**Weld-on ball coupler for A-frame trailers**

**Who needs it and why**
- Builders of utility and boat trailers want a coupler that one gloved person can work in the dark.
- Many drivers tow only a few times a year. They forget to adjust or fully close a coupler.

**Goals**
- Stays open unaided. Locks by itself once it is pressed shut on the ball, with no adjustment.
- A separate securing device that fits only when the coupler is locked.
- Release force 60 N or less; closing force 150 N or less. The release control survives a 150 N pull.

**Must fit**
- 2 in (50.8 mm, +0/-0.76) hitch ball to SAE J684, on a 29 mm neck.
- 50° A-frame tongue with beams 76 mm deep. The trailer builder welds the coupler on, with at least 140 mm of overlap on each beam.
- Jack with a 57.15 mm tube, held by three 3/8 in bolts at 79.4 mm between centres.

**Loads**
- Trailer up to 3,175 kg gross (31.1 kN), with up to 4.7 kN on the ball.
- SAE J684 breaking loads: 93.4 kN lengthwise, 31.1 kN sideways, 40.5 kN up or down. Nothing may separate.
- No yielding at a third of each.
- At least 20° of roll and of pitch on the ball.

**Limits**
- Ball centre to jack centre: 320 mm at most.
- Mass: 7.5 kg at most.

**Environment**
- Outdoors all year, with rain, grit and road salt. Water must drain from the lock while towing.

**Business**
- 20,000 a year.
- Factory cost: US$32 at most, painted and assembled.

## Design

**What the loads ask for**

The ball sits far ahead of the tongue, so bending governs more than the straight pull. I place the ball 290 mm ahead of the jack. Where the housing's straight flanges end, 95 mm ahead of the jack, the upright breaking load gives 40.5 × 195 = 7,900 Nm.

Sideways load and uplift also try to spread the socket. Whatever holds it shut is therefore a main load path.

**How the socket opens and what holds it**

A ball can't be held from below by a rigid cup that it also has to enter. I split the socket lengthwise into a fixed body and a side jaw, the cap, hinged at the front. A sprung collar slides forward over the cap's tail.

| Choice | Alternative | Why it loses |
|---|---|---|
| Side cap and sprung collar | Clamp under the ball, drawn up by a nut | The user has to set the nut |
| Collar round the tail | Cross pin through the tail | An 8 mm pin would carry the collar's share of up to 22 kN (about 220 MPa in double shear), but a hand has to line it up |
| Pressed plate housing with a forged head | One steel casting | With walls of about 8 mm, the 2.6 kg housing grows by 1.5 kg and the coupler passes 7.5 kg |
| Lever on the collar | Pulling the collar by hand | The spring reaches 74 N; the limit is 60 N |

The hinge is 41 mm ahead of the ball and the middle of the collar's land 49 mm behind it. The hinge takes 49/90 = 54 % of the spreading force and the collar 46 %.

**Letting the ball in, then keeping it**

The seat is a 51.4 mm sphere, so the largest ball still swivels. Both lips pass 30° under the equator. Shut, the mouth is 51.4 × cos 30° = 44.5 mm wide.

The cap swings 13°, which moves it 41 × sin 13° = 9.2 mm abreast of the ball and less toward the hinge. I estimate that a 51 mm ball just passes, so each coupler is tried on a gauge ball.

The lips leave 60° from the vertical and the ball's neck takes about 35°. That gives 25° of roll.

**A lock that can't be half shut**

Open, the cap's tail stands in the collar's path and holds it back. When the cap is pressed in, the collar runs forward 20.5 mm to a square turned shoulder, where it can't wedge. Its 12 mm land then surrounds the tail on a parallel 49 mm round.

Two forged faces could meet before the tail lines up. I set the body's face back about 1 mm from the locked tail, so the cap can swing 0.6° past its locking place.

The land is 8.35 mm thick, against 4 mm for the rest of the collar. I estimate 170 MPa in it at the working side load, which puts 4.7 kN on the collar. The working upright load puts 22/3 = 7.3 kN there, so about 260 MPa, under the 355 MPa of S355. A 4 mm land would see (8.35/4)² = 4.4 times as much and yield.

The collar keeps the safety pin out of its hole until the land is fully on the tail. Once the 6 mm pin is in, the collar can creep back only about 2 mm before it meets the pin's head, and the land still holds.

**Length between ball and jack**

From the ball: 43 mm to the shoulder, 63.5 mm of collar, 23.5 mm of stroke, 1 mm of clearance, 64 mm for the flare from neck to flanges, and 95 mm to the jack. That makes 290 mm. The collar's spring sits inside the collar, ahead of the neck, so it stays covered.

**Shank, plate and pins**

- **Shank, 46.5 mm.** At the safety pin's hole the upright breaking load gives 40.5 × 113.5 = 4,600 Nm. The round, less the 6.4 mm hole, goes fully plastic at (46.5³/6 - 46.5 × 6.4²/4) × 335 = 5,450 Nm, with the 335 MPa that S355 keeps in forgings over 40 mm thick. A 40 mm shank, forged at 42 mm, would reach only 3,440 Nm.
- **Plate, 5 mm.** I estimate that the flanges go fully plastic at 9,600 Nm, against 7,900 Nm. In 4 mm that falls to about 7,700 Nm.
- **Cap.** It is a beam between hinge and collar: 31.1 × 41 × 49/90 = 690 Nm at the sideways breaking load. I estimate 940 Nm for the section in alloy steel at 38 HRC. The upright breaking load gives up to 26 × 41 = 1,070 Nm, with the hinge force below, against an estimated 1,210 Nm in that direction. S355 has well under half that yield strength and would fail.
- **Hinge pin, 8 mm.** I estimate up to 26 kN at the upright breaking load, which puts 26 × 41/49 = 22 kN on the collar. Over two sections of 50 mm² that is 260 MPa, against a shear strength of about 310 MPa.

**Release from above**

A flat lever turns on a stud on the top plate. Its 23.5 mm short arm swings 30° each way and draws the collar through a link. At the rear end the arm's effective length is 20.4 mm. With the hand 45 mm out, 74 × 20.4/45 = 34 N. The link meets the stud before the spring goes solid.

**Making 20,000 a year**

The cost aim decides the neck: it is curled from the housing's own blank. A separate tube would add a piece and a ring weld. 42CrMo4 goes only into the cap, which is never welded.

| Piece | Material | Process and what it asks |
|---|---|---|
| Housing | S355, 5 mm | Blanked, pressed, pierced, neck curled over a mandrel; inside bend radius of 1.5 thicknesses |
| Body | S355 | Drop-forged, turned, milled, drilled; 6° draft and stock in the seat |
| Cap | 42CrMo4 | Drop-forged across the split face, machined, quenched and tempered; hollow open to the die |
| Collar | S355 | Turned from thick-walled tube |
| Lever, link, lug | S235, 4 mm | Stamped and tumbled; round corners |
| Hinge pin | 23MnB4, not hardened | Cold-headed, peened at assembly |
| Stud, link pin | C10C | Cold-headed, peened at assembly |
| Springs | Spring steel | Coiled, closed ends |

Bought parts are an M8 washer and a stainless 6 mm detent pin with its lanyard.

Housing, body and cap are dipped after welding, in about 100 µm of paint. The fits allow for it: the collar has 1.5 mm of play over the neck, and the lug's hole is 0.5 mm larger than the hinge pin.

**Order of assembly**

1. Put the cap spring and cap in the body; drive and peen the hinge pin.
2. Weld link and lug to the collar and coat them. Slide the collar onto the shank from the rear, then its spring.
3. Weld the stud to the housing. Push the shank into the neck in a fixture that preloads the spring.
4. Weld the seam, the throat and the shank's end. Drill the safety pin's hole through neck and shank.
5. Hold the flanges in a press, shut the coupler on the largest and then the smallest ball, and bed in the seat at 31.1 kN forward on each. This comes before the paint, which it would crush.
6. Dip and paint. Rivet the link pin into the lever, fit the lever, peen its washer on, and grease.
7. Try the gauge balls and crimp the lanyard to the lug.

**Check against the brief**

| Target | Verdict |
|---|---|
| Stays open, locks itself, no adjustment | Met by the layout; to be tested with paint and grit |
| Securing device only when locked | Met: the collar lets the pin in only in the last 4 mm of its 20.5 mm run, with the land's whole 12 mm on the tail |
| Release 60 N | 34 N at mid-grip without friction; to be tested |
| Closing 150 N | Cap spring 38 N × 87/41 = 81 N abreast of the ball, plus friction; to be tested |
| 150 N on the release | To be tested; from mid-grip about 330 N reaches the link |
| Ball | 51.4 mm seat; entry to be tested with the largest ball |
| Tongue: 50°, 140 mm overlap | Met: 149.5/cos 25° = 165 mm at the plate, more at the rim; the flanges reach 71 mm down the 76 mm beams and leave 5 mm for the weld |
| Jack | Bolts met: the slots span their radius of 79.4/√3 = 45.8 mm. Tube not shown: the 57.5 mm hole, about 57.3 mm once painted, leaves 0.15 mm over the nominal tube, so the tube's tolerance must be had from the jack's maker and the hole opened if it needs more |
| 4.7 kN on the ball | To be tested; it bears on the closed dome |
| No yielding at a third of the breaking loads | **Missed locally**: under the lengthwise load the seat's front edge beds in under the ball. The factory therefore beds in each seat at 31.1 kN forward, on the largest and the smallest ball, and a repeat pull on samples must still show no further set; the press work adds to the cost. The same load rearward isn't shown: it bears where body and cap meet behind the ball, and has to be worked out, with bedding-in that way too if the edges yield. The model has the seat as it is before bedding-in |
| Nothing separates at the breaking loads | To be tested |
| 20° roll and pitch | Met: about 25° roll; pitch estimated at 32° |
| 320 mm, ball to jack | Met: 290 mm |
| 7.5 kg | About 6.7 kg estimated; to be weighed |
| Drainage | To be tested with grit: the last 8 mm of the neck's seam stays open underneath, but only 2.5 mm of it lies clear of the shut collar |
| Corrosion | To be tested |
| US$32 | Not costed; prices for pieces, welding, press work and paint must be in before release. The curled neck, stamped strip and single 42CrMo4 piece serve it |

**Where it is weakest**

- The hinge slot leaves only about 2 mm of wall to the seat at one corner. Its root comes near yield at the working pull; the stress there must be worked out for the thinnest forging, and the wall thickened if it yields.
- The cap's lug has 11 mm from hole centre to edge toward the seat, and 12 mm or more elsewhere. More on the seat's side would thin that same wall.
- The collar's land starts to yield at about 21 kN of side load, by estimate, and then closes onto the round. Cap, shank and flanges also yield locally before the breaking loads. First samples must be pulled.
- With forging scatter and paint at their worst, only about 0.2 mm is left before the tail would stand too proud for the collar. The tail's tolerance must be fixed from that before the dies are cut.

design.py (build123d, millimetres) builds the pieces and their assembly, and ends with product, the parts list, where each made piece names the folder of its shop programs. Its other words: bodies: what moves as one, the first standing still; joins: how the copies of a body hold; joints: a tree, each at 0 in the pose drawn; after: joints that move first; holds_by: the pair that keeps a setting, or hand, or load; loose: taken away before the rest moves; stops: copies that meet at the end of a range; loops: pins that close a linkage; springs: their two ends; cables: drawn only; order: each copy with the way it comes from, and how far; show: about six seconds of the product at work; stands: false if it is held, hung or bolted down; mounted: what a wall, door or bench holds; set: formed after fitting; along: threaded on before the wire is fixed; part_of: the larger machine; carries: the load of its use; yearly: how many are made in a year; spec: the ratings, loads, sizes and flows of such a product; turn: leaves its place by turning.

FILE: design.py
from functools import cache
from math import asin, atan, cos, degrees, radians, sin, tan

from build123d import *


# Housing: x from the jack's axis, z from the neck's axis
PLATE = 5
FLANGE_ANGLE = 25  # each side, for a 50 degree A-frame tongue
FLANGE_Y = 99.5  # abreast of the jack
FLANGE_TOP, BEND_R = 47.5, 12.5  # 76 deep, for beams of 3 in
REAR_X, TIP_X, TIP_R = -54.5, -82.5, 2
JACK_D = 57.5  # for the 2 1/4 in (57.15) tube of an A-frame jack, three 3/8 in bolts at 3 1/8 in centres
SLOT_W, SLOTS = 11.5, [(0, 40, 50), (120, 39, 47), (117, 38.5, 43)]  # angle, radii of the two ends; the last widens the rear slots
FLARE_X, NECK_X = 95, 159
FLARE = [(111, 47.5, 14.5, 44.5, 45), (127, 39, 20.5, 27.5, 35.5), (143, 31.2, 26, 9.5, 29)]  # x, half width, bend radius, rim y, rim z
NECK_R, SEAM = 28.5, 5  # the seam is welded through to the shank
NECK_END, SEAM_END = 189, 181  # the seam's open end drains the collar
THROAT_WELD = [(134, 14, 24), (138, 16.5, 28.5), (144, 13, 29.5), (151, 9, 29.3), (NECK_X, 6, 28.4)]  # x, half width, crown z
END_WELDS = [(113, 0, -21, 7, 14), (121, 21, -19.5, 7, 13), (121, -21, -19.5, 7, 13)]  # x, y, z, radius, half width

# Body and cap: x from the ball's axis, z from the shank's axis
BALL_X, BALL_Z = 290, 10
SEAT_R = 25.7  # for the 2 in (50.8) hitch ball of SAE J684
WRAP = 30  # both lips pass the ball's equator by this angle, and flare by it to clear the ball's neck
BODY_MOUTH_R, CAP_MOUTH_R = 26.2, 29  # wider than the seat and off its centre, so that each lip fades out toward its ends
RIM_Z, CAP_RIM_Z = 31, 36  # heights, here and in the head's rows
DRAFT, MOUTH_DRAFT, STOCK = 6, 10, 1
EDGE_R, LIP_EDGE, ROOT_R = 1.5, 1.4, 3
SHANK_R, SHANK_END = 23.25, -177
CENTRE_DEPTH = 3  # the lathe's centre hole
LOCK_R, LOCK_X, LOCK_RAMP = 24.5, -88, 5  # the round that the collar rides on
STOP_X = -43  # the round is turned up to the shoulder that stops the collar
ROUND = 0.552  # the fullness of a circle; 1 is nearly square
HEAD = [  # x, y0, y1, z0, z1, fullness of the dome side and of the rim side, lean of the walls as a share of the half width
    (-35, -27.5, 27, -30.5, 31, 0.56, 0.6, 0.06),
    (-27, -31, 30.5, -30, 33, 0.57, 0.7, 0.11),
    (-13, -37.5, 36, -28, 33, 0.6, 0.95, 0.1),
    (0, -40, 37.5, -26.5, 33, 0.62, 0.95, 0.09),
    (14, -39, 35, -25, 33, 0.62, 0.95, 0.09),
    (28, -35, 29, -23, 33, 0.62, 0.95, 0.11),
    (39, -29.5, 21, -20, 33, 0.65, 0.95, 0.14),
    (47, -23.5, 14.5, -17, 33, 0.7, 0.95, 0.2),
    (53, -17.5, 8, -13, 32, 0.7, 0.95, 0.32),
    (56, -12.5, 3.5, -9, 28, 0.7, 0.9, 0.5),
    (57.5, -9, 0, -5, 14, 0.7, 0.8, 0.6),
    (58.5, -5.5, -3.5, -1, 2, 0.7, 0.8, 0.6)]
STOP_Z = -30.5  # the shoulder's crown
SPLIT_Y, NOSE_Y, RECESS_X = 2, 7.5, -70
TAIL_GAP, OVERTRAVEL = 1, 0.6  # the body's forged face stands back from the locked tail, so the cap can swing further in than the collar needs
TAIL_X, TAIL_RAKE = -68.8, 0.17  # the tail's end is raked both ways, so that it slips off the collar and doesn't push it back
JOG_X = 10  # the split steps over to the nose within this distance of the ball's axis
ROOF_Z, ROOF_GAP = -3, 1  # the floor of the cap's recess, and the cap's play over it
CAP_UPRIGHT = 0.08  # the cap's wall leans so much less than the body's
CAP_GAP = 2.5  # between the cap and the nose
HINGE, SWING = Vector(41, -5), 13
PIN_D, PIN_TAIL, PIN_HEAD, PIN_PLAY, LUG_HOLE = 8, 6.5, 15, 0.2, 8.5  # the holes have room for the coats
PIN_SEAT_Z, PIN_STEP_Z = -11, 26  # the pin's shoulder seats inside the thin cheek, so peening can't pinch the lug
DIMPLE_R, DIMPLE_DEPTH = 6, 1.5
LUG_Z, LUG_T, LUG_PLAY = 18.5, 9, 0.35  # the slot lies past the ball's equator, where the pull bears
LUG_R, LUG_BACK, SLOT_BACK = 1.5 * PIN_D, -11, -11.5  # from the hinge; the slot leaves a wall before the seat
HEEL = [Vector(SLOT_BACK, y).rotate(Axis.Z, SWING) for y in (-10, -18.5)]  # lies flat on the slot's back and stops the open cap
LUG_OUTLINE = [(HEEL[0].X, HEEL[0].Y, 0), (HEEL[1].X, HEEL[1].Y, 2.5), (1, HEEL[1].Y, 3), (LUG_R, -4, LUG_R), (LUG_R, 1.5, LUG_R), (9.5, 15, 8), (0, 22, 0),
               (LUG_BACK - 4, 17.5, 0), (LUG_BACK, 15.5, 3), (LUG_BACK, -1, 20)]  # x, y, radius
SPRING_D, SPRING_WIRE, POCKET_D = 13.5, 1.2, 15
BODY_POCKET, CAP_POCKET = Vector(-45, -8, 9.5), Vector(-46, 9, 9.5)  # middles of their floors

# Collar
COLLAR_X, COLLAR_R, COLLAR_L, COLLAR_T, COLLAR_EDGE = 163, 33.25, 63.5, 4, 5
LAND_R, LAND_L, LEAD_IN = 24.9, 12, 1  # the thick ring at its front holds the cap's tail
FORWARD, BACK = BALL_X + STOP_X - COLLAR_X - COLLAR_L, 3  # its travel from where the open cap holds it
COIL_D, COIL_WIRE = 57, 2.8
SAFETY_D, SAFETY_HOLE, SAFETY_GRIP = 6, 6.4, 2 * NECK_R + 1
RING_R, RING_Z = 11.75, 19  # its pull ring

# Lever, link and lug on top of the housing
STRIP, PLAY, LINK_GAP = 4, 0.5, 1.25
PIVOT, ARM = Vector(122, 15), 23.5
STUD_D, STUD_HOLE, STUD_FLANGE, STUD_TAIL = 11, 11.5, 16, 8
WASHER_BORE, WASHER_D, WASHER_T = 8.4, 16, 1.6  # ISO 7089 M8
LINK_PIN_D, LINK_PIN_TAIL, LINK_PIN_HOLE = 8, 6, 6.3
GRIP_FROM, GRIP_TO, GRIP_Y, GRIP_H, GRIP_R = -26, -64, 5, 24, 4  # the upturned thumb grip stays a finger's width from the jack
LEVER_OUTLINE = [(GRIP_TO, GRIP_Y, 0), (GRIP_TO, -8, 8), (13, -13.5, 12), (10, 33, 8), (-9, 33, 8), (-16, GRIP_Y - 3, 3), (GRIP_FROM, GRIP_Y - 3, 2), (GRIP_FROM, GRIP_Y, 0)]  # x, y, radius
LINK_W, LINK_LAP = 6, 14  # half its width, and its lap on the collar
COLLAR_LUG = [(-14, 0, 2), (14, 0, 2), (14, 10, 3), (0, 21, 9), (-14, 10, 3)]
EYE_D, EYE_Y = 5, 9  # for the safety pin's lanyard

LEAN = tan(radians(DRAFT))
LIP_Y, LIP_Z = SEAT_R * cos(radians(WRAP)), BALL_Z + SEAT_R * sin(radians(WRAP))
SEAT = Pos(0, 0, BALL_Z) * Rot(-WRAP, 0, 0)  # the ball leaves the body's seat along this z, toward the open cap
BODY_MOUTH, CAP_MOUTH = Pos(0, BODY_MOUTH_R - LIP_Y, 0), Pos(-1, LIP_Y - CAP_MOUTH_R, 0)
CAP_OPEN = Pos(HINGE) * Rot(0, 0, -SWING) * Pos(-HINGE)
HINGE_FRAME = Pos(HINGE) * Rot(0, 0, DRAFT)
SHANK_Z = SHANK_R + PLATE - NECK_R  # the shank has play in the neck, and is welded where it lies on the plate
SAFETY_X = COLLAR_X + FORWARD - 7
LINK_X, LINK_Y = PIVOT.X + (BACK - FORWARD) / 2, -7.5  # the middle of its slot
SHOULDER = PIVOT.X + STUD_FLANGE / 2 + BACK - LINK_X  # meets the stud with the collar right back
LINK_END = COLLAR_X + LINK_LAP - LINK_X
LINK_OUTLINE = [(-11, -21.5, 6), (11, -21.5, 6), (26, -LINK_W, 10), (LINK_END, -LINK_W, 2), (LINK_END, LINK_W, 2), (SHOULDER + 16, LINK_W, 8),
                (SHOULDER + 7, 21, 3), (SHOULDER, 21, 2), (SHOULDER, LINK_W, 2), (-11, LINK_W, 5)]
LINK_SLOT = (LINK_PIN_D + 6.5, LINK_PIN_D + 0.5)
LEVER_Z = COLLAR_R - NECK_R + STRIP + LINK_GAP  # above the plate
AXIS_Z = NECK_R + LEVER_Z + GRIP_H
UP, DOWN = (Align.CENTER, Align.CENTER, Align.MIN), (Align.CENTER, Align.CENTER, Align.MAX)


def arm_angle(travel):
    """The lever's short arm against the cross direction, with the collar at that travel."""
    return degrees(asin((LINK_X + travel - PIVOT.X) / ARM))


def rounded(corners):
    """A face from corners (x, y, radius)."""
    with BuildSketch() as shape:
        Polygon(*[(x, y) for x, y, _ in corners], align=None)
        for x, y, r in corners:
            if r:
                fillet(shape.vertices().sort_by_distance((x, y, 0))[0], r)
    return shape.sketch


def flange(x):
    """The housing's row at x along the straight flanges."""
    half = FLANGE_Y - x * tan(radians(FLANGE_ANGLE))
    return x, half, BEND_R, half, FLANGE_TOP


def flare_rows():
    """The rows from flange to neck, each with the slope of its wall."""
    rows = [flange(FLARE_X), *FLARE, (NECK_X, NECK_R)]
    return [(*rows[0], FLANGE_ANGLE)] + [(*row, degrees(atan((a[1] - b[1]) / (b[0] - a[0])))) for a, row, b in zip(rows, rows[1:], rows[2:])]


def skin(y, z, r, rim):
    """Top plate, bend, and a wall that curls in to its rim."""
    toe, side = (y - r, z), (y, z + r)
    return [Line((0, z), toe), RadiusArc(toe, side, -r), TangentArc(side, rim, tangent=(0, 1)) if rim.X < y - 0.01 else Line(side, rim)]


def between(x, outer, inner):
    """The face across x between the outer and the inner skin."""
    return Plane.YZ.offset(x) * Face(Wire([*outer, Line(outer[-1] @ 1, inner[-1] @ 1), *inner[::-1], Line(inner[0] @ 0, outer[0] @ 0)]))


def wall_section(x, half, bend, rim_y, rim_z, slope):
    """Half of the housing across x."""
    wall = PLATE / cos(radians(slope))
    outer = skin(half, -NECK_R, bend, Vector(rim_y, rim_z))
    inner = skin(half - wall, PLATE - NECK_R, bend - PLATE, outer[-1] @ 1 + (outer[-1] % 1).rotate(Axis.Z, 90) * wall)
    return between(x, outer, inner)


def neck_section():
    """Half of the round neck, open at the seam; its three arcs answer to plate, bend and wall."""
    return between(NECK_X, *([CenterArc((0, 0), r, start, arc) for start, arc in ((-90, 2), (-88, 88), (0, 90 - degrees(asin(SEAM / 2 / r))))] for r in (NECK_R, NECK_R - PLATE)))


def housing_from(flare, neck):
    """Plate and flanges, the flare through those half sections, and the neck of that section."""
    rear = rounded([(REAR_X, -40, 0), (REAR_X, -20, 6), (TIP_X, FLANGE_TOP, TIP_R), (REAR_X, FLANGE_TOP + 5, 0), (TIP_X - 30, FLANGE_TOP + 5, 0), (TIP_X - 30, -40, 0)])
    with BuildPart() as housing:
        extrude(flare[0], 205, dir=Vector(-1, 0).rotate(Axis.Z, -FLANGE_ANGLE))
        with BuildSketch(Plane.XY.offset(-NECK_R)):
            Polygon((FLARE_X, 0), (REAR_X - 10, 90), (REAR_X - 10, 0), align=None)
        extrude(amount=PLATE)
        loft(flare)
        mirror(about=Plane.XZ)
        extrude(Plane.YZ.offset(NECK_X) * neck, NECK_END - NECK_X, dir=(1, 0, 0))
        extrude(Plane.XZ * rear, 150, both=True, mode=Mode.SUBTRACT)
        extrude(jack_holes(), NECK_R, dir=(0, 0, -1), mode=Mode.SUBTRACT)
        add(safety_hole(), mode=Mode.SUBTRACT)
    return housing.part


def safety_hole():
    return Solid.make_cylinder(SAFETY_HOLE / 2, 4 * NECK_R, Plane((SAFETY_X, -2 * NECK_R, 0), z_dir=(0, 1, 0)))


def jack_holes():
    with BuildSketch() as holes:
        Circle(JACK_D / 2)
        for angle, near, far in SLOTS:
            with PolarLocations((near + far) / 2, 1, angle):
                SlotCenterToCenter(far - near, SLOT_W)
        mirror(about=Plane.XZ)
    return holes.sketch


def welds():
    """The MIG beads round the shank: across the throat and along the seam, laid from outside, and three at its end, from the open rear."""
    with BuildPart() as beads:
        for x, half, crown in THROAT_WELD:
            with BuildSketch(Plane.YZ.offset(x)):
                with Locations((0, crown - 9)):
                    Ellipse(half, 9)
        loft()
        with Locations((NECK_X - 3, 0, NECK_R - 0.3)):  # dressed flush for the collar
            Box(SEAM_END - NECK_X + 3, SEAM + 1, PLATE + 1, align=(Align.MIN, Align.CENTER, Align.MAX))
        for x, y, z, r, half in END_WELDS:
            with BuildSketch(Plane.YZ.shift_origin((0, y, z)).offset(x)):
                Ellipse(half, r)
                split(bisect_by=Plane.XZ)
            revolve(axis=Axis((x, y, z), (0, 1, 0)))
        with Locations((BALL_X + SHANK_END, 0, SHANK_Z)):
            Cylinder(SHANK_R + 0.02, 100, rotation=(0, 90, 0), align=UP, mode=Mode.SUBTRACT)
    return beads.part


def make_housing():
    with BuildSketch() as neck:
        with Locations(Rot(0, 0, 90)):
            Circle(NECK_R)
            Circle(NECK_R - PLATE, mode=Mode.SUBTRACT)
        Rectangle(SEAM, NECK_R, align=(Align.CENTER, Align.MIN), mode=Mode.SUBTRACT)
    with BuildPart() as housing:
        add(housing_from([*(wall_section(*row) for row in flare_rows()), neck_section()], neck.sketch))
        add(welds())  # laid at assembly, and drawn with the housing
    return housing.part


def head_section(x, y0, y1, z0, z1, dome, rim, lean):
    """Four quarters, which lean in from the forging's parting; on the cap's side the wall runs on through z = 0, down to the roof."""
    mid, quarters, upright = (y0 + y1) / 2, [], max(lean - CAP_UPRIGHT, 0)
    for y, z, full, inward in ((y1, z1, rim, upright), (y0, z1, rim, lean), (y0, z0, dome, lean), (y1, z0, dome, upright * z0 / z1)):
        side, corner, crown = Vector(x, y, 0), Vector(x, y + (mid - y) * inward, z), Vector(x, mid, z)
        quarters.append(Edge.make_bezier(side, side + (corner - side) * full, crown + (corner - crown) * full, crown))
    return Wire(quarters)


@cache
def head(r):
    """The outer form that body and cap share, from a round of that radius, with the corners between its rows eased."""
    rows = [(x, -r, r, z0, r, ROUND, ROUND, 0) for x, z0 in ((LOCK_X, -r), (-70, -r), (-58, -r), (-47, STOP_Z), (-39.5, STOP_Z))] + HEAD
    for _ in range(3):
        eased = [[u + (v - u) * t for u, v in zip(a, b)] for a, b in zip(rows, rows[1:]) for t in (0.25, 0.75)]
        rows = [rows[0], *eased[1:-1], rows[-1]]
    return Solid.make_loft([head_section(*row) for row in rows])


def socket(rim, mouth):
    """The forged pocket: drafted up to the lip, where the ball just passes, then flared, and rounded into the rim's face."""
    r = mouth - 2 * STOCK
    centre = LIP_Z - (mouth * cos(radians(MOUTH_DRAFT)) - r) / sin(radians(MOUTH_DRAFT))
    with BuildPart() as room:
        with BuildSketch(Plane.XZ):
            with BuildLine():
                dome = CenterArc((0, centre), r, -90, 90 - MOUTH_DRAFT)
                FilletPolyline(dome @ 1, (mouth, LIP_Z), (mouth + (rim - LIP_Z) * tan(radians(WRAP)), rim), (70, rim), radius=ROOT_R)
                Polyline((70, rim), (70, 40), (0, 40), dome @ 0)
            make_face()
        revolve()
    return room.part


def creases(part):
    """The edges at which two faces meet at an angle."""
    sides = {}
    for face in part.faces():
        for edge in face.edges():
            sides.setdefault(edge, []).append(face.normal_at(edge @ 0.5))
    return ShapeList(edge for edge, normals in sides.items() if normals[0].get_angle(normals[-1]) > 20)


def body_forging():
    """Shank and head with the pocket, and the recess that the cap fills."""
    with BuildPart() as recess:
        with BuildSketch(Plane.XY.offset(ROOF_Z)):
            Polygon((RECESS_X, SPLIT_Y - TAIL_GAP), (-JOG_X, SPLIT_Y - TAIL_GAP), (JOG_X, NOSE_Y), (70, NOSE_Y), (70, 50), (RECESS_X, 50), align=None)
        extrude(amount=45, taper=-DRAFT)
        fillet(recess.edges().filter_by_position(Axis.Z, -5, 30), ROOT_R)
    with BuildPart() as body:
        add(head(LOCK_R + STOCK))
        add([recess.part, BODY_MOUTH * socket(RIM_Z, BODY_MOUTH_R)], mode=Mode.SUBTRACT)
        fillet(creases(body.part).filter_by_position(Axis.X, RECESS_X - 5, 55).filter_by_position(Axis.Z, ROOF_Z - 0.1, 40), EDGE_R)
        with BuildSketch():
            r, end = SHANK_R + STOCK, SHANK_END - STOCK - 3
            Polygon((end, 0), (LOCK_X + 1, 0), (LOCK_X + 1, r), (LOCK_X, LOCK_R + STOCK + 0.05), (LOCK_X - 6, r), (end, r), align=None)
        revolve(axis=Axis.X)
        for way in (1, -1):  # draft on the shank's end
            split(bisect_by=Plane((end + 0.3, 0, 0), z_dir=(1, 0, way * LEAN)))
        fillet(body.edges().filter_by(GeomType.ELLIPSE).filter_by_position(Axis.X, end, LOCK_X), EDGE_R)
        with Locations((HINGE.X, HINGE.Y, PIN_SEAT_Z - STOCK)):  # recess for the pin's head
            Cone(12, 10, 14, align=DOWN, mode=Mode.SUBTRACT)
        fillet(body.edges(Select.LAST).filter_by(GeomType.CIRCLE), EDGE_R)
    return body.part


def make_body():
    with BuildPart() as seat:
        with BuildSketch(Plane.XZ):
            with Locations((0, 20)):
                SlotCenterToCenter(40, 2 * SEAT_R, rotation=90)
            split(bisect_by=Plane.YZ)
        revolve()
    with BuildPart() as body:
        add(body_forging())
        with BuildSketch():  # shank, round and shoulder are turned
            Polygon((SHANK_END - 9, 0), (SHANK_END + CENTRE_DEPTH, 0), (SHANK_END, CENTRE_DEPTH * tan(radians(30))), (SHANK_END, SHANK_R - 1),
                    (SHANK_END + 1, SHANK_R), (LOCK_X - LOCK_RAMP, SHANK_R), (LOCK_X, LOCK_R), (STOP_X, LOCK_R), (STOP_X, 40), (SHANK_END - 9, 40), align=None)
        revolve(axis=Axis.X, mode=Mode.SUBTRACT)
        add(SEAT * seat.part, mode=Mode.SUBTRACT)
        with Locations(HINGE_FRAME * Pos(SLOT_BACK, 0, LUG_Z)):  # slot for the cap's lug
            Box(40, 90, LUG_T + 2 * LUG_PLAY, align=(Align.MIN, Align.CENTER, Align.CENTER), mode=Mode.SUBTRACT)
        for d, z in ((PIN_HEAD + 1, PIN_SEAT_Z), (PIN_D + PIN_PLAY, PIN_STEP_Z), (PIN_TAIL + PIN_PLAY, 40)):
            with Locations((HINGE.X, HINGE.Y, z)):
                Cylinder(d / 2, 70, align=DOWN, mode=Mode.SUBTRACT)
        with Locations(BODY_POCKET):
            Cylinder(POCKET_D / 2, 20, rotation=(-90, 0, 0), align=UP, mode=Mode.SUBTRACT)
        add(Pos(-BALL_X, 0, -SHANK_Z) * safety_hole(), mode=Mode.SUBTRACT)
    return body.part


def cap_room():
    """The quarter of the head that the cap takes: beyond the split and clear of the roof. With no ball in, its tail's face stops on the body."""
    shut = SPLIT_Y - ROOT_R * LEAN
    with BuildPart() as room:
        with BuildSketch(Plane.XY.offset(-10)):
            Polygon((-80, shut), (-JOG_X, shut), (JOG_X, NOSE_Y + CAP_GAP), (70, NOSE_Y + CAP_GAP), (70, 60), (-80, 60), align=None)
        extrude(amount=50)
        split(bisect_by=Plane((TAIL_X, 0, 0), z_dir=(1, -TAIL_RAKE, -TAIL_RAKE)))
        split(bisect_by=Plane((0, 0, ROOF_Z + ROOF_GAP), z_dir=(0, -0.06, 1)))
        fillet(room.edges().filter_by_position(Axis.Y, 0, 20).filter_by_position(Axis.Z, -5, 7), ROOT_R)
    return room.part


def cap_form():
    """The cap without its seat and lug; the lip clears the ball when it is open."""
    with BuildPart() as cap:
        add(head(LOCK_R))
        add(cap_room(), mode=Mode.INTERSECT)
        fillet(creases(cap.part), EDGE_R)
        add(CAP_MOUTH * socket(CAP_RIM_Z, CAP_MOUTH_R), mode=Mode.SUBTRACT)
        fillet(creases(cap.part).filter_by_position(Axis.X, -38, 32), LIP_EDGE)
    return cap.part


def make_cap():
    with BuildPart() as cap:
        add(cap_form())
        with Locations((0, 0, BALL_Z)):
            Sphere(SEAT_R, mode=Mode.SUBTRACT)
        extrude(HINGE_FRAME * Pos(0, 0, LUG_Z) * rounded(LUG_OUTLINE), LUG_T / 2, both=True)
        with Locations(HINGE):
            Cylinder(LUG_HOLE / 2, 80, mode=Mode.SUBTRACT)
        with Locations(CAP_POCKET):
            Cylinder(POCKET_D / 2, 20, rotation=(90, 0, 0), align=UP, mode=Mode.SUBTRACT)
    return cap.part


def peened(steps, head_d, head_h):
    """A pin along z through steps (diameter, length), with a domed head peened on its end."""
    with BuildPart() as pin:
        z = 0
        for d, length in steps:
            with Locations((0, 0, z)):
                Cylinder(d / 2, length, align=UP)
            z += length
        fillet(pin.edges().sort_by(Axis.Z)[0], 0.5)
        with BuildSketch(Plane.XZ):
            with BuildLine():
                Polyline((0, z + head_h), (0, z), (head_d / 2, z), (head_d / 2, z + 0.5))
                TangentArc((0, z + head_h), (head_d / 2, z + 0.5), tangent=(1, 0))
            make_face()
        revolve()
    return pin.part

HINGE_PIN = [(PIN_HEAD, 4), (PIN_D, PIN_STEP_Z - PIN_SEAT_Z + 0.3), (PIN_TAIL, RIM_Z - PIN_STEP_Z)]
STUD = [(STUD_FLANGE, LEVER_Z), (STUD_D, STRIP + PLAY), (STUD_TAIL, WASHER_T)]  # the washer is peened onto the shoulder, so the lever stays free

LINK_PIN = [(LINK_PIN_D, STRIP + 2 * LINK_GAP), (LINK_PIN_TAIL, STRIP)]


def make_hinge_pin():
    with BuildPart() as pin:
        add(peened(HINGE_PIN, 14, 2.5))
        with Locations((0, 0, pin.part.bounding_box().max.Z + DIMPLE_R - DIMPLE_DEPTH)):  # left by the peening punch
            Sphere(DIMPLE_R, mode=Mode.SUBTRACT)
    return pin.part


def make_lever_stud():
    return peened(STUD, 13.5, 2.5)


def make_lever_washer():
    with BuildPart() as washer:
        Cylinder(WASHER_D / 2, WASHER_T, align=UP)
        Hole(WASHER_BORE / 2)
    return washer.part


def make_link_pin():
    return peened(LINK_PIN, 9, 2)


def make_collar():
    with BuildPart() as collar:
        Cylinder(COLLAR_R, COLLAR_L, align=UP)
        fillet(collar.edges().sort_by(Axis.Z)[-1], COLLAR_EDGE)
        Cylinder(COLLAR_R - COLLAR_T, COLLAR_L - LAND_L, align=UP, mode=Mode.SUBTRACT)
        Hole(LAND_R)
        chamfer(collar.edges(Select.LAST).sort_by(Axis.Z)[-1], LEAD_IN)
    return collar.part


def make_collar_lug():
    with BuildPart() as lug:
        with BuildSketch():
            add(rounded(COLLAR_LUG))
            with Locations((0, EYE_Y)):
                Circle(EYE_D / 2, mode=Mode.SUBTRACT)
        extrude(amount=STRIP)
    return lug.part


def make_link():
    with BuildPart() as link:
        with BuildSketch():
            add(rounded(LINK_OUTLINE))
            with Locations((0, LINK_Y)):
                SlotOverall(*LINK_SLOT, rotation=90, mode=Mode.SUBTRACT)
        extrude(amount=STRIP)
    return link.part


def make_lever():
    root = STRIP + GRIP_R
    with BuildPart() as lever:
        with BuildSketch():
            add(rounded(LEVER_OUTLINE))
            Circle(STUD_HOLE / 2, mode=Mode.SUBTRACT)
            with Locations((0, ARM)):
                Circle(LINK_PIN_HOLE / 2, mode=Mode.SUBTRACT)
        extrude(amount=STRIP)
        revolve(lever.faces().sort_by_distance(((GRIP_FROM + GRIP_TO) / 2, GRIP_Y + 1, STRIP / 2))[0], Axis((0, GRIP_Y, root), (1, 0, 0)), 90)
        with BuildSketch(Plane.XZ.offset(-GRIP_Y - root)):
            add(rounded([(GRIP_TO, root, 0), (GRIP_FROM, root, 0), (GRIP_FROM, GRIP_H, 8), (GRIP_TO, GRIP_H, 8)]))
        extrude(amount=STRIP)
    return lever.part


def coil(outer, wire, length):
    """The room that a compression spring takes."""
    with BuildPart() as spring:
        Cylinder(outer / 2, length, align=UP)
        Hole(outer / 2 - wire)
    return spring.part


COIL_L = COLLAR_X + COLLAR_L - LAND_L - NECK_END
SPRING_FOOT = BODY_POCKET + Vector(-0.45, 0.85, 0)  # the open cap's spring leans in its pockets
SPRING_TOP = (CAP_OPEN * Pos(CAP_POCKET)).position - Vector(0, 0.85, 0)
SPRING_L = (SPRING_TOP - SPRING_FOOT).length


def make_collar_spring():
    return coil(COIL_D, COIL_WIRE, COIL_L)


def make_cap_spring():
    return coil(SPRING_D, SPRING_WIRE, SPRING_L)


def make_safety_pin():
    with BuildPart() as pin:
        Cylinder(SAFETY_D / 2, SAFETY_GRIP + 7, align=DOWN)
        chamfer(pin.edges().sort_by(Axis.Z)[0], 1)
        Cylinder(5, 2, align=UP)
        Box(6, 3.5, 10, align=UP)
        with Locations((0, 0, RING_Z)):  # pull ring
            Torus(RING_R, 0.75, rotation=(0, 90, 0))
    return pin.part


AXIS = Pos(0, 0, AXIS_Z)
BALL = AXIS * Pos(BALL_X, 0, SHANK_Z)
TOP = AXIS * Pos(0, 0, -NECK_R)
LEVER = TOP * Pos(PIVOT.X, PIVOT.Y, -LEVER_Z) * Rot(0, 0, arm_angle(0)) * Rot(180, 0, 0)
LUG = AXIS * Pos(COLLAR_X + COLLAR_L / 2, -STRIP / 2, -COLLAR_R) * Rot(-90, 0, 0)
PARKED, DRAWN = Vector(-44, -NECK_R, 12.5), -180  # while the coupler is open its safety pin hangs under the plate, on its lanyard

if __name__ == "__main__":
    assembly = Compound(children=[
        AXIS * make_housing(),  # Housing-1
        BALL * make_body(),  # Body-1
        BALL * CAP_OPEN * make_cap(),  # Cap-1
        BALL * Pos(HINGE.X, HINGE.Y, RIM_Z - sum(length for _, length in HINGE_PIN)) * make_hinge_pin(),  # Hinge pin-1
        BALL * Plane(SPRING_FOOT, z_dir=SPRING_TOP - SPRING_FOOT).location * make_cap_spring(),  # Cap spring-1
        AXIS * Pos(COLLAR_X, 0, 0) * Rot(0, 90, 0) * make_collar(),  # Collar-1
        AXIS * Pos(NECK_END, 0, 0) * Rot(0, 90, 0) * make_collar_spring(),  # Collar spring-1
        LUG * make_collar_lug(),  # Collar lug-1
        AXIS * Pos(LINK_X, 0, -COLLAR_R - STRIP) * make_link(),  # Link-1
        TOP * Pos(PIVOT) * Rot(180, 0, 0) * make_lever_stud(),  # Lever stud-1
        LEVER * make_lever(),  # Lever-1
        LEVER * Pos(0, 0, STRIP + PLAY) * make_lever_washer(),  # Lever washer-1
        LEVER * Pos(0, ARM, -LINK_PIN[0][1]) * make_link_pin(),  # Link pin-1
        Pos(PARKED) * Rot(90, 0, 0) * make_safety_pin(),  # Safety pin-1
    ])


def at(place, *point):
    return list((place * Pos(*point)).position)


STEEL, PAINT = "structural steel S355", "#4b4c4e paint"
RATING, TONGUE_WEIGHT = 31100, 4700  # newtons, for a trailer of 7000 lb
SIDE_LOAD, UPRIGHT_LOAD = RATING / 3, 1.3 * RATING / 3  # like the rating, a third of the breaking loads of SAE J684
PULLED, SHUT = arm_angle(-BACK) - arm_angle(0), arm_angle(FORWARD) - arm_angle(0)
product = {
    "name": "A-frame trailer coupler, 2 in ball, sliding collar",
    "yearly": 20000,
    "pieces": {
        "Housing": {"folder": "housing", "material": STEEL, "finish": PAINT},
        "Body": {"folder": "body", "material": STEEL, "finish": PAINT},
        "Cap": {"folder": "cap", "material": "alloy steel 42CrMo4", "finish": PAINT},
        "Hinge pin": {"folder": "hinge_pin", "material": "bolt steel 23MnB4", "finish": PAINT, "set": True},  # annealed wire, not hardened
        "Cap spring": {"folder": "cap_spring", "material": "spring steel", "finish": "blackened steel"},  # black zinc flake
        "Collar": {"folder": "collar", "material": STEEL, "finish": PAINT},
        "Collar spring": {"folder": "collar_spring", "material": "spring steel", "finish": "blackened steel"},  # black zinc flake
        "Collar lug": {"folder": "collar_lug", "material": "mild steel S235", "finish": PAINT},
        "Link": {"folder": "link", "material": "mild steel S235", "finish": PAINT},
        "Lever": {"folder": "lever", "material": "mild steel S235", "finish": PAINT},
        "Lever stud": {"folder": "lever_stud", "material": "cold-heading steel C10C", "finish": PAINT, "set": True},
        "Link pin": {"folder": "link_pin", "material": "cold-heading steel C10C", "finish": PAINT, "set": True},
        "Lever washer": {"bought": "ISO7089 M8", "finish": "zinc steel"},
        "Safety pin": {"bought": "detent pin 6 x 58 with ring and 400 mm wire lanyard, stainless, 17 kN double shear", "material": "stainless steel 304", "finish": "stainless steel", "grams": 22}},
    "bodies": {"frame": ["Housing-1", "Body-1"], "cap": ["Cap-1"], "collar": ["Collar-1", "Collar lug-1", "Link-1"], "lever": ["Lever-1", "Link pin-1"], "pin": ["Safety pin-1"]},
    "joins": [["Body-1", "Housing-1", "weld"],  # MIG: the seam weld shuts the neck to a tube and shrinks it onto the shank
              ["Lever stud-1", "Housing-1", "weld"],  # projection-welded, so that no bead stands in the link's way; its projections aren't drawn
              ["Link-1", "Collar-1", "weld"], ["Collar lug-1", "Collar-1", "weld"],  # MIG: each has a fillet at both sides, so that neither pulls over
              ["Hinge pin-1", "Body-1", "stake"], ["Link pin-1", "Lever-1", "stake"], ["Lever stud-1", "Lever washer-1", "stake"]],
    "joints": [
        {"name": "lever", "type": "hinge", "on": "frame", "moves": "lever", "at": at(LEVER, 0, 0, STRIP / 2), "axis": [0, 0, 1], "range": [PULLED, SHUT], "after": {"cap": SWING}},
        {"name": "collar", "type": "slide", "on": "frame", "moves": "collar", "at": at(AXIS, NECK_END, 0, 0), "axis": [1, 0, 0], "range": [-BACK, FORWARD], "after": {"cap": SWING},
         "holds_by": ["Collar-1", "Cap-1"]},  # the open cap's tail holds it back
        {"name": "cap", "type": "hinge", "on": "frame", "moves": "cap", "at": at(BALL, HINGE.X, HINGE.Y, LUG_Z), "axis": [0, 0, 1], "range": [0, SWING + OVERTRAVEL], "after": {"lever": PULLED}},
        # The pin has no guide: a hand carries it to the hole that the shut collar uncovers, where its sprung ball keeps it
        {"name": "pin", "type": "turn-slide", "on": "frame", "moves": "pin", "at": list((PARKED + Vector(SAFETY_X, PARKED.Y, AXIS_Z)) / 2), "axis": [0, 1, 0], "range": {"slide": [DRAWN, 0], "turn": [0, 180]}, "after": {"pin.slide": DRAWN}, "loose": True}],
    "loops": [{"between": ["collar", "lever"], "type": "slot", "at": at(LEVER, 0, ARM, -LINK_GAP - STRIP / 2), "axis": [0, 0, 1], "along": [0, 1, 0]}],
    "stops": [{"joint": "cap", "at": 0, "between": ["Cap-1", "Body-1"]}, {"joint": "cap", "at": SWING + OVERTRAVEL, "between": ["Cap-1", "Body-1"]},
              {"joint": "collar", "at": FORWARD, "between": ["Collar-1", "Body-1"]}, {"joint": "collar", "at": -BACK, "between": ["Link-1", "Lever stud-1"]}],
    "springs": [{"copy": "Collar spring-1", "from": ["frame", at(AXIS, NECK_END, 0, 0)], "to": ["collar", at(AXIS, NECK_END + COIL_L, 0, 0)]},
                {"copy": "Cap spring-1", "from": ["frame", at(BALL, SPRING_FOOT)], "to": ["cap", at(BALL, SPRING_TOP)]}],
    "cables": [{"d": 1.5, "finish": "stainless steel", "through": [  # the safety pin's lanyard, looped through the lug's eye
        ["collar", at(LUG, 0, EYE_Y, STRIP / 2), [0, -1, 0]], ["collar", at(LUG, -35, 20, -18), [-1, 0, 0]], ["pin", list(PARKED - Vector(0, RING_Z + RING_R, 0)), [-1, 0, 0]]]}],
    "order": [
        {"group": "head", "steps": [
            {"put": ["Body-1"]},
            {"put": ["Cap spring-1"], "from": list((SPRING_TOP - SPRING_FOOT).normalized()), "travel": 60},
            {"put": ["Cap-1"], "from": [0.1, 1, 0], "travel": 60},
            {"put": ["Hinge pin-1"], "from": [0, 0, -1], "travel": 70},
            {"group": "sleeve", "steps": [{"put": ["Collar-1"]}, {"put": ["Collar lug-1"], "from": [0, 0, -1], "travel": 20}, {"put": ["Link-1"], "from": [0, 0, -1], "travel": 20}]},
            {"put": ["@sleeve"], "from": [-1, 0, 0], "travel": 130},
            {"put": ["Collar spring-1"], "from": [-1, 0, 0], "travel": 130}]},
        {"put": ["Housing-1"]},
        {"put": ["Lever stud-1"], "from": [0, 0, -1], "travel": 20},
        {"put": ["@head"], "from": [1, 0, 0], "travel": 110},  # a fixture preloads the spring; welded and cross-drilled with cap and collar shut
        {"group": "handle", "steps": [{"put": ["Lever-1"]}, {"put": ["Link pin-1"], "from": [0, 0, 1], "travel": 20}]},
        {"put": ["@handle"], "from": [0, 0, -1], "travel": 30},
        {"put": ["Lever washer-1"], "from": [0, 0, -1], "travel": 20},
        {"put": ["Safety pin-1"], "from": [-1, 0, 0], "travel": 60}],  # its lanyard is crimped to the lug
    "show": [{"move": {"lever": PULLED}, "seconds": 0.6}, {"move": {"cap": SWING}, "seconds": 1.4}, {"move": {"lever": SHUT}, "seconds": 1.2},
             {"move": {"pin.slide": DRAWN}, "seconds": 0.8}, {"move": {"pin.turn": 180}, "seconds": 0.8}, {"move": {"pin.slide": 0}, "seconds": 1.2}],
    "carries": [{"on": ["Body-1"], "newtons": TONGUE_WEIGHT, "way": [0, 0, -1]}],
    "spec": {"use": "vehicle, outdoor", "work": [{"drive": "lever", "by": "hand", "out": "collar", "travel": FORWARD + BACK}],
             "loads": [{"on": "Body-1", "newtons": RATING, "way": [1, 0, 0], "at": at(BALL, SEAT_R, 0, BALL_Z)},
                       {"on": "Body-1", "newtons": RATING, "way": [-1, 0, 0], "at": at(BALL, -SEAT_R, 0, BALL_Z)},
                       {"on": "Body-1", "newtons": SIDE_LOAD, "way": [0, -1, 0], "at": at(BALL, 0, -SEAT_R, BALL_Z)},
                       {"on": "Body-1", "newtons": UPRIGHT_LOAD, "way": [0, 0, -1], "at": at(BALL, 0, 0, BALL_Z - SEAT_R)},
                       {"on": "Body-1", "newtons": UPRIGHT_LOAD, "way": [0, 0, 1], "at": at(BALL, 0, -LIP_Y, LIP_Z)},
                       {"joint": "lever", "newtons": 150}]},
    "stands": False, "mounted": ["Housing-1"], "part_of": "trailer",  # welded over the tongue's two beams
}
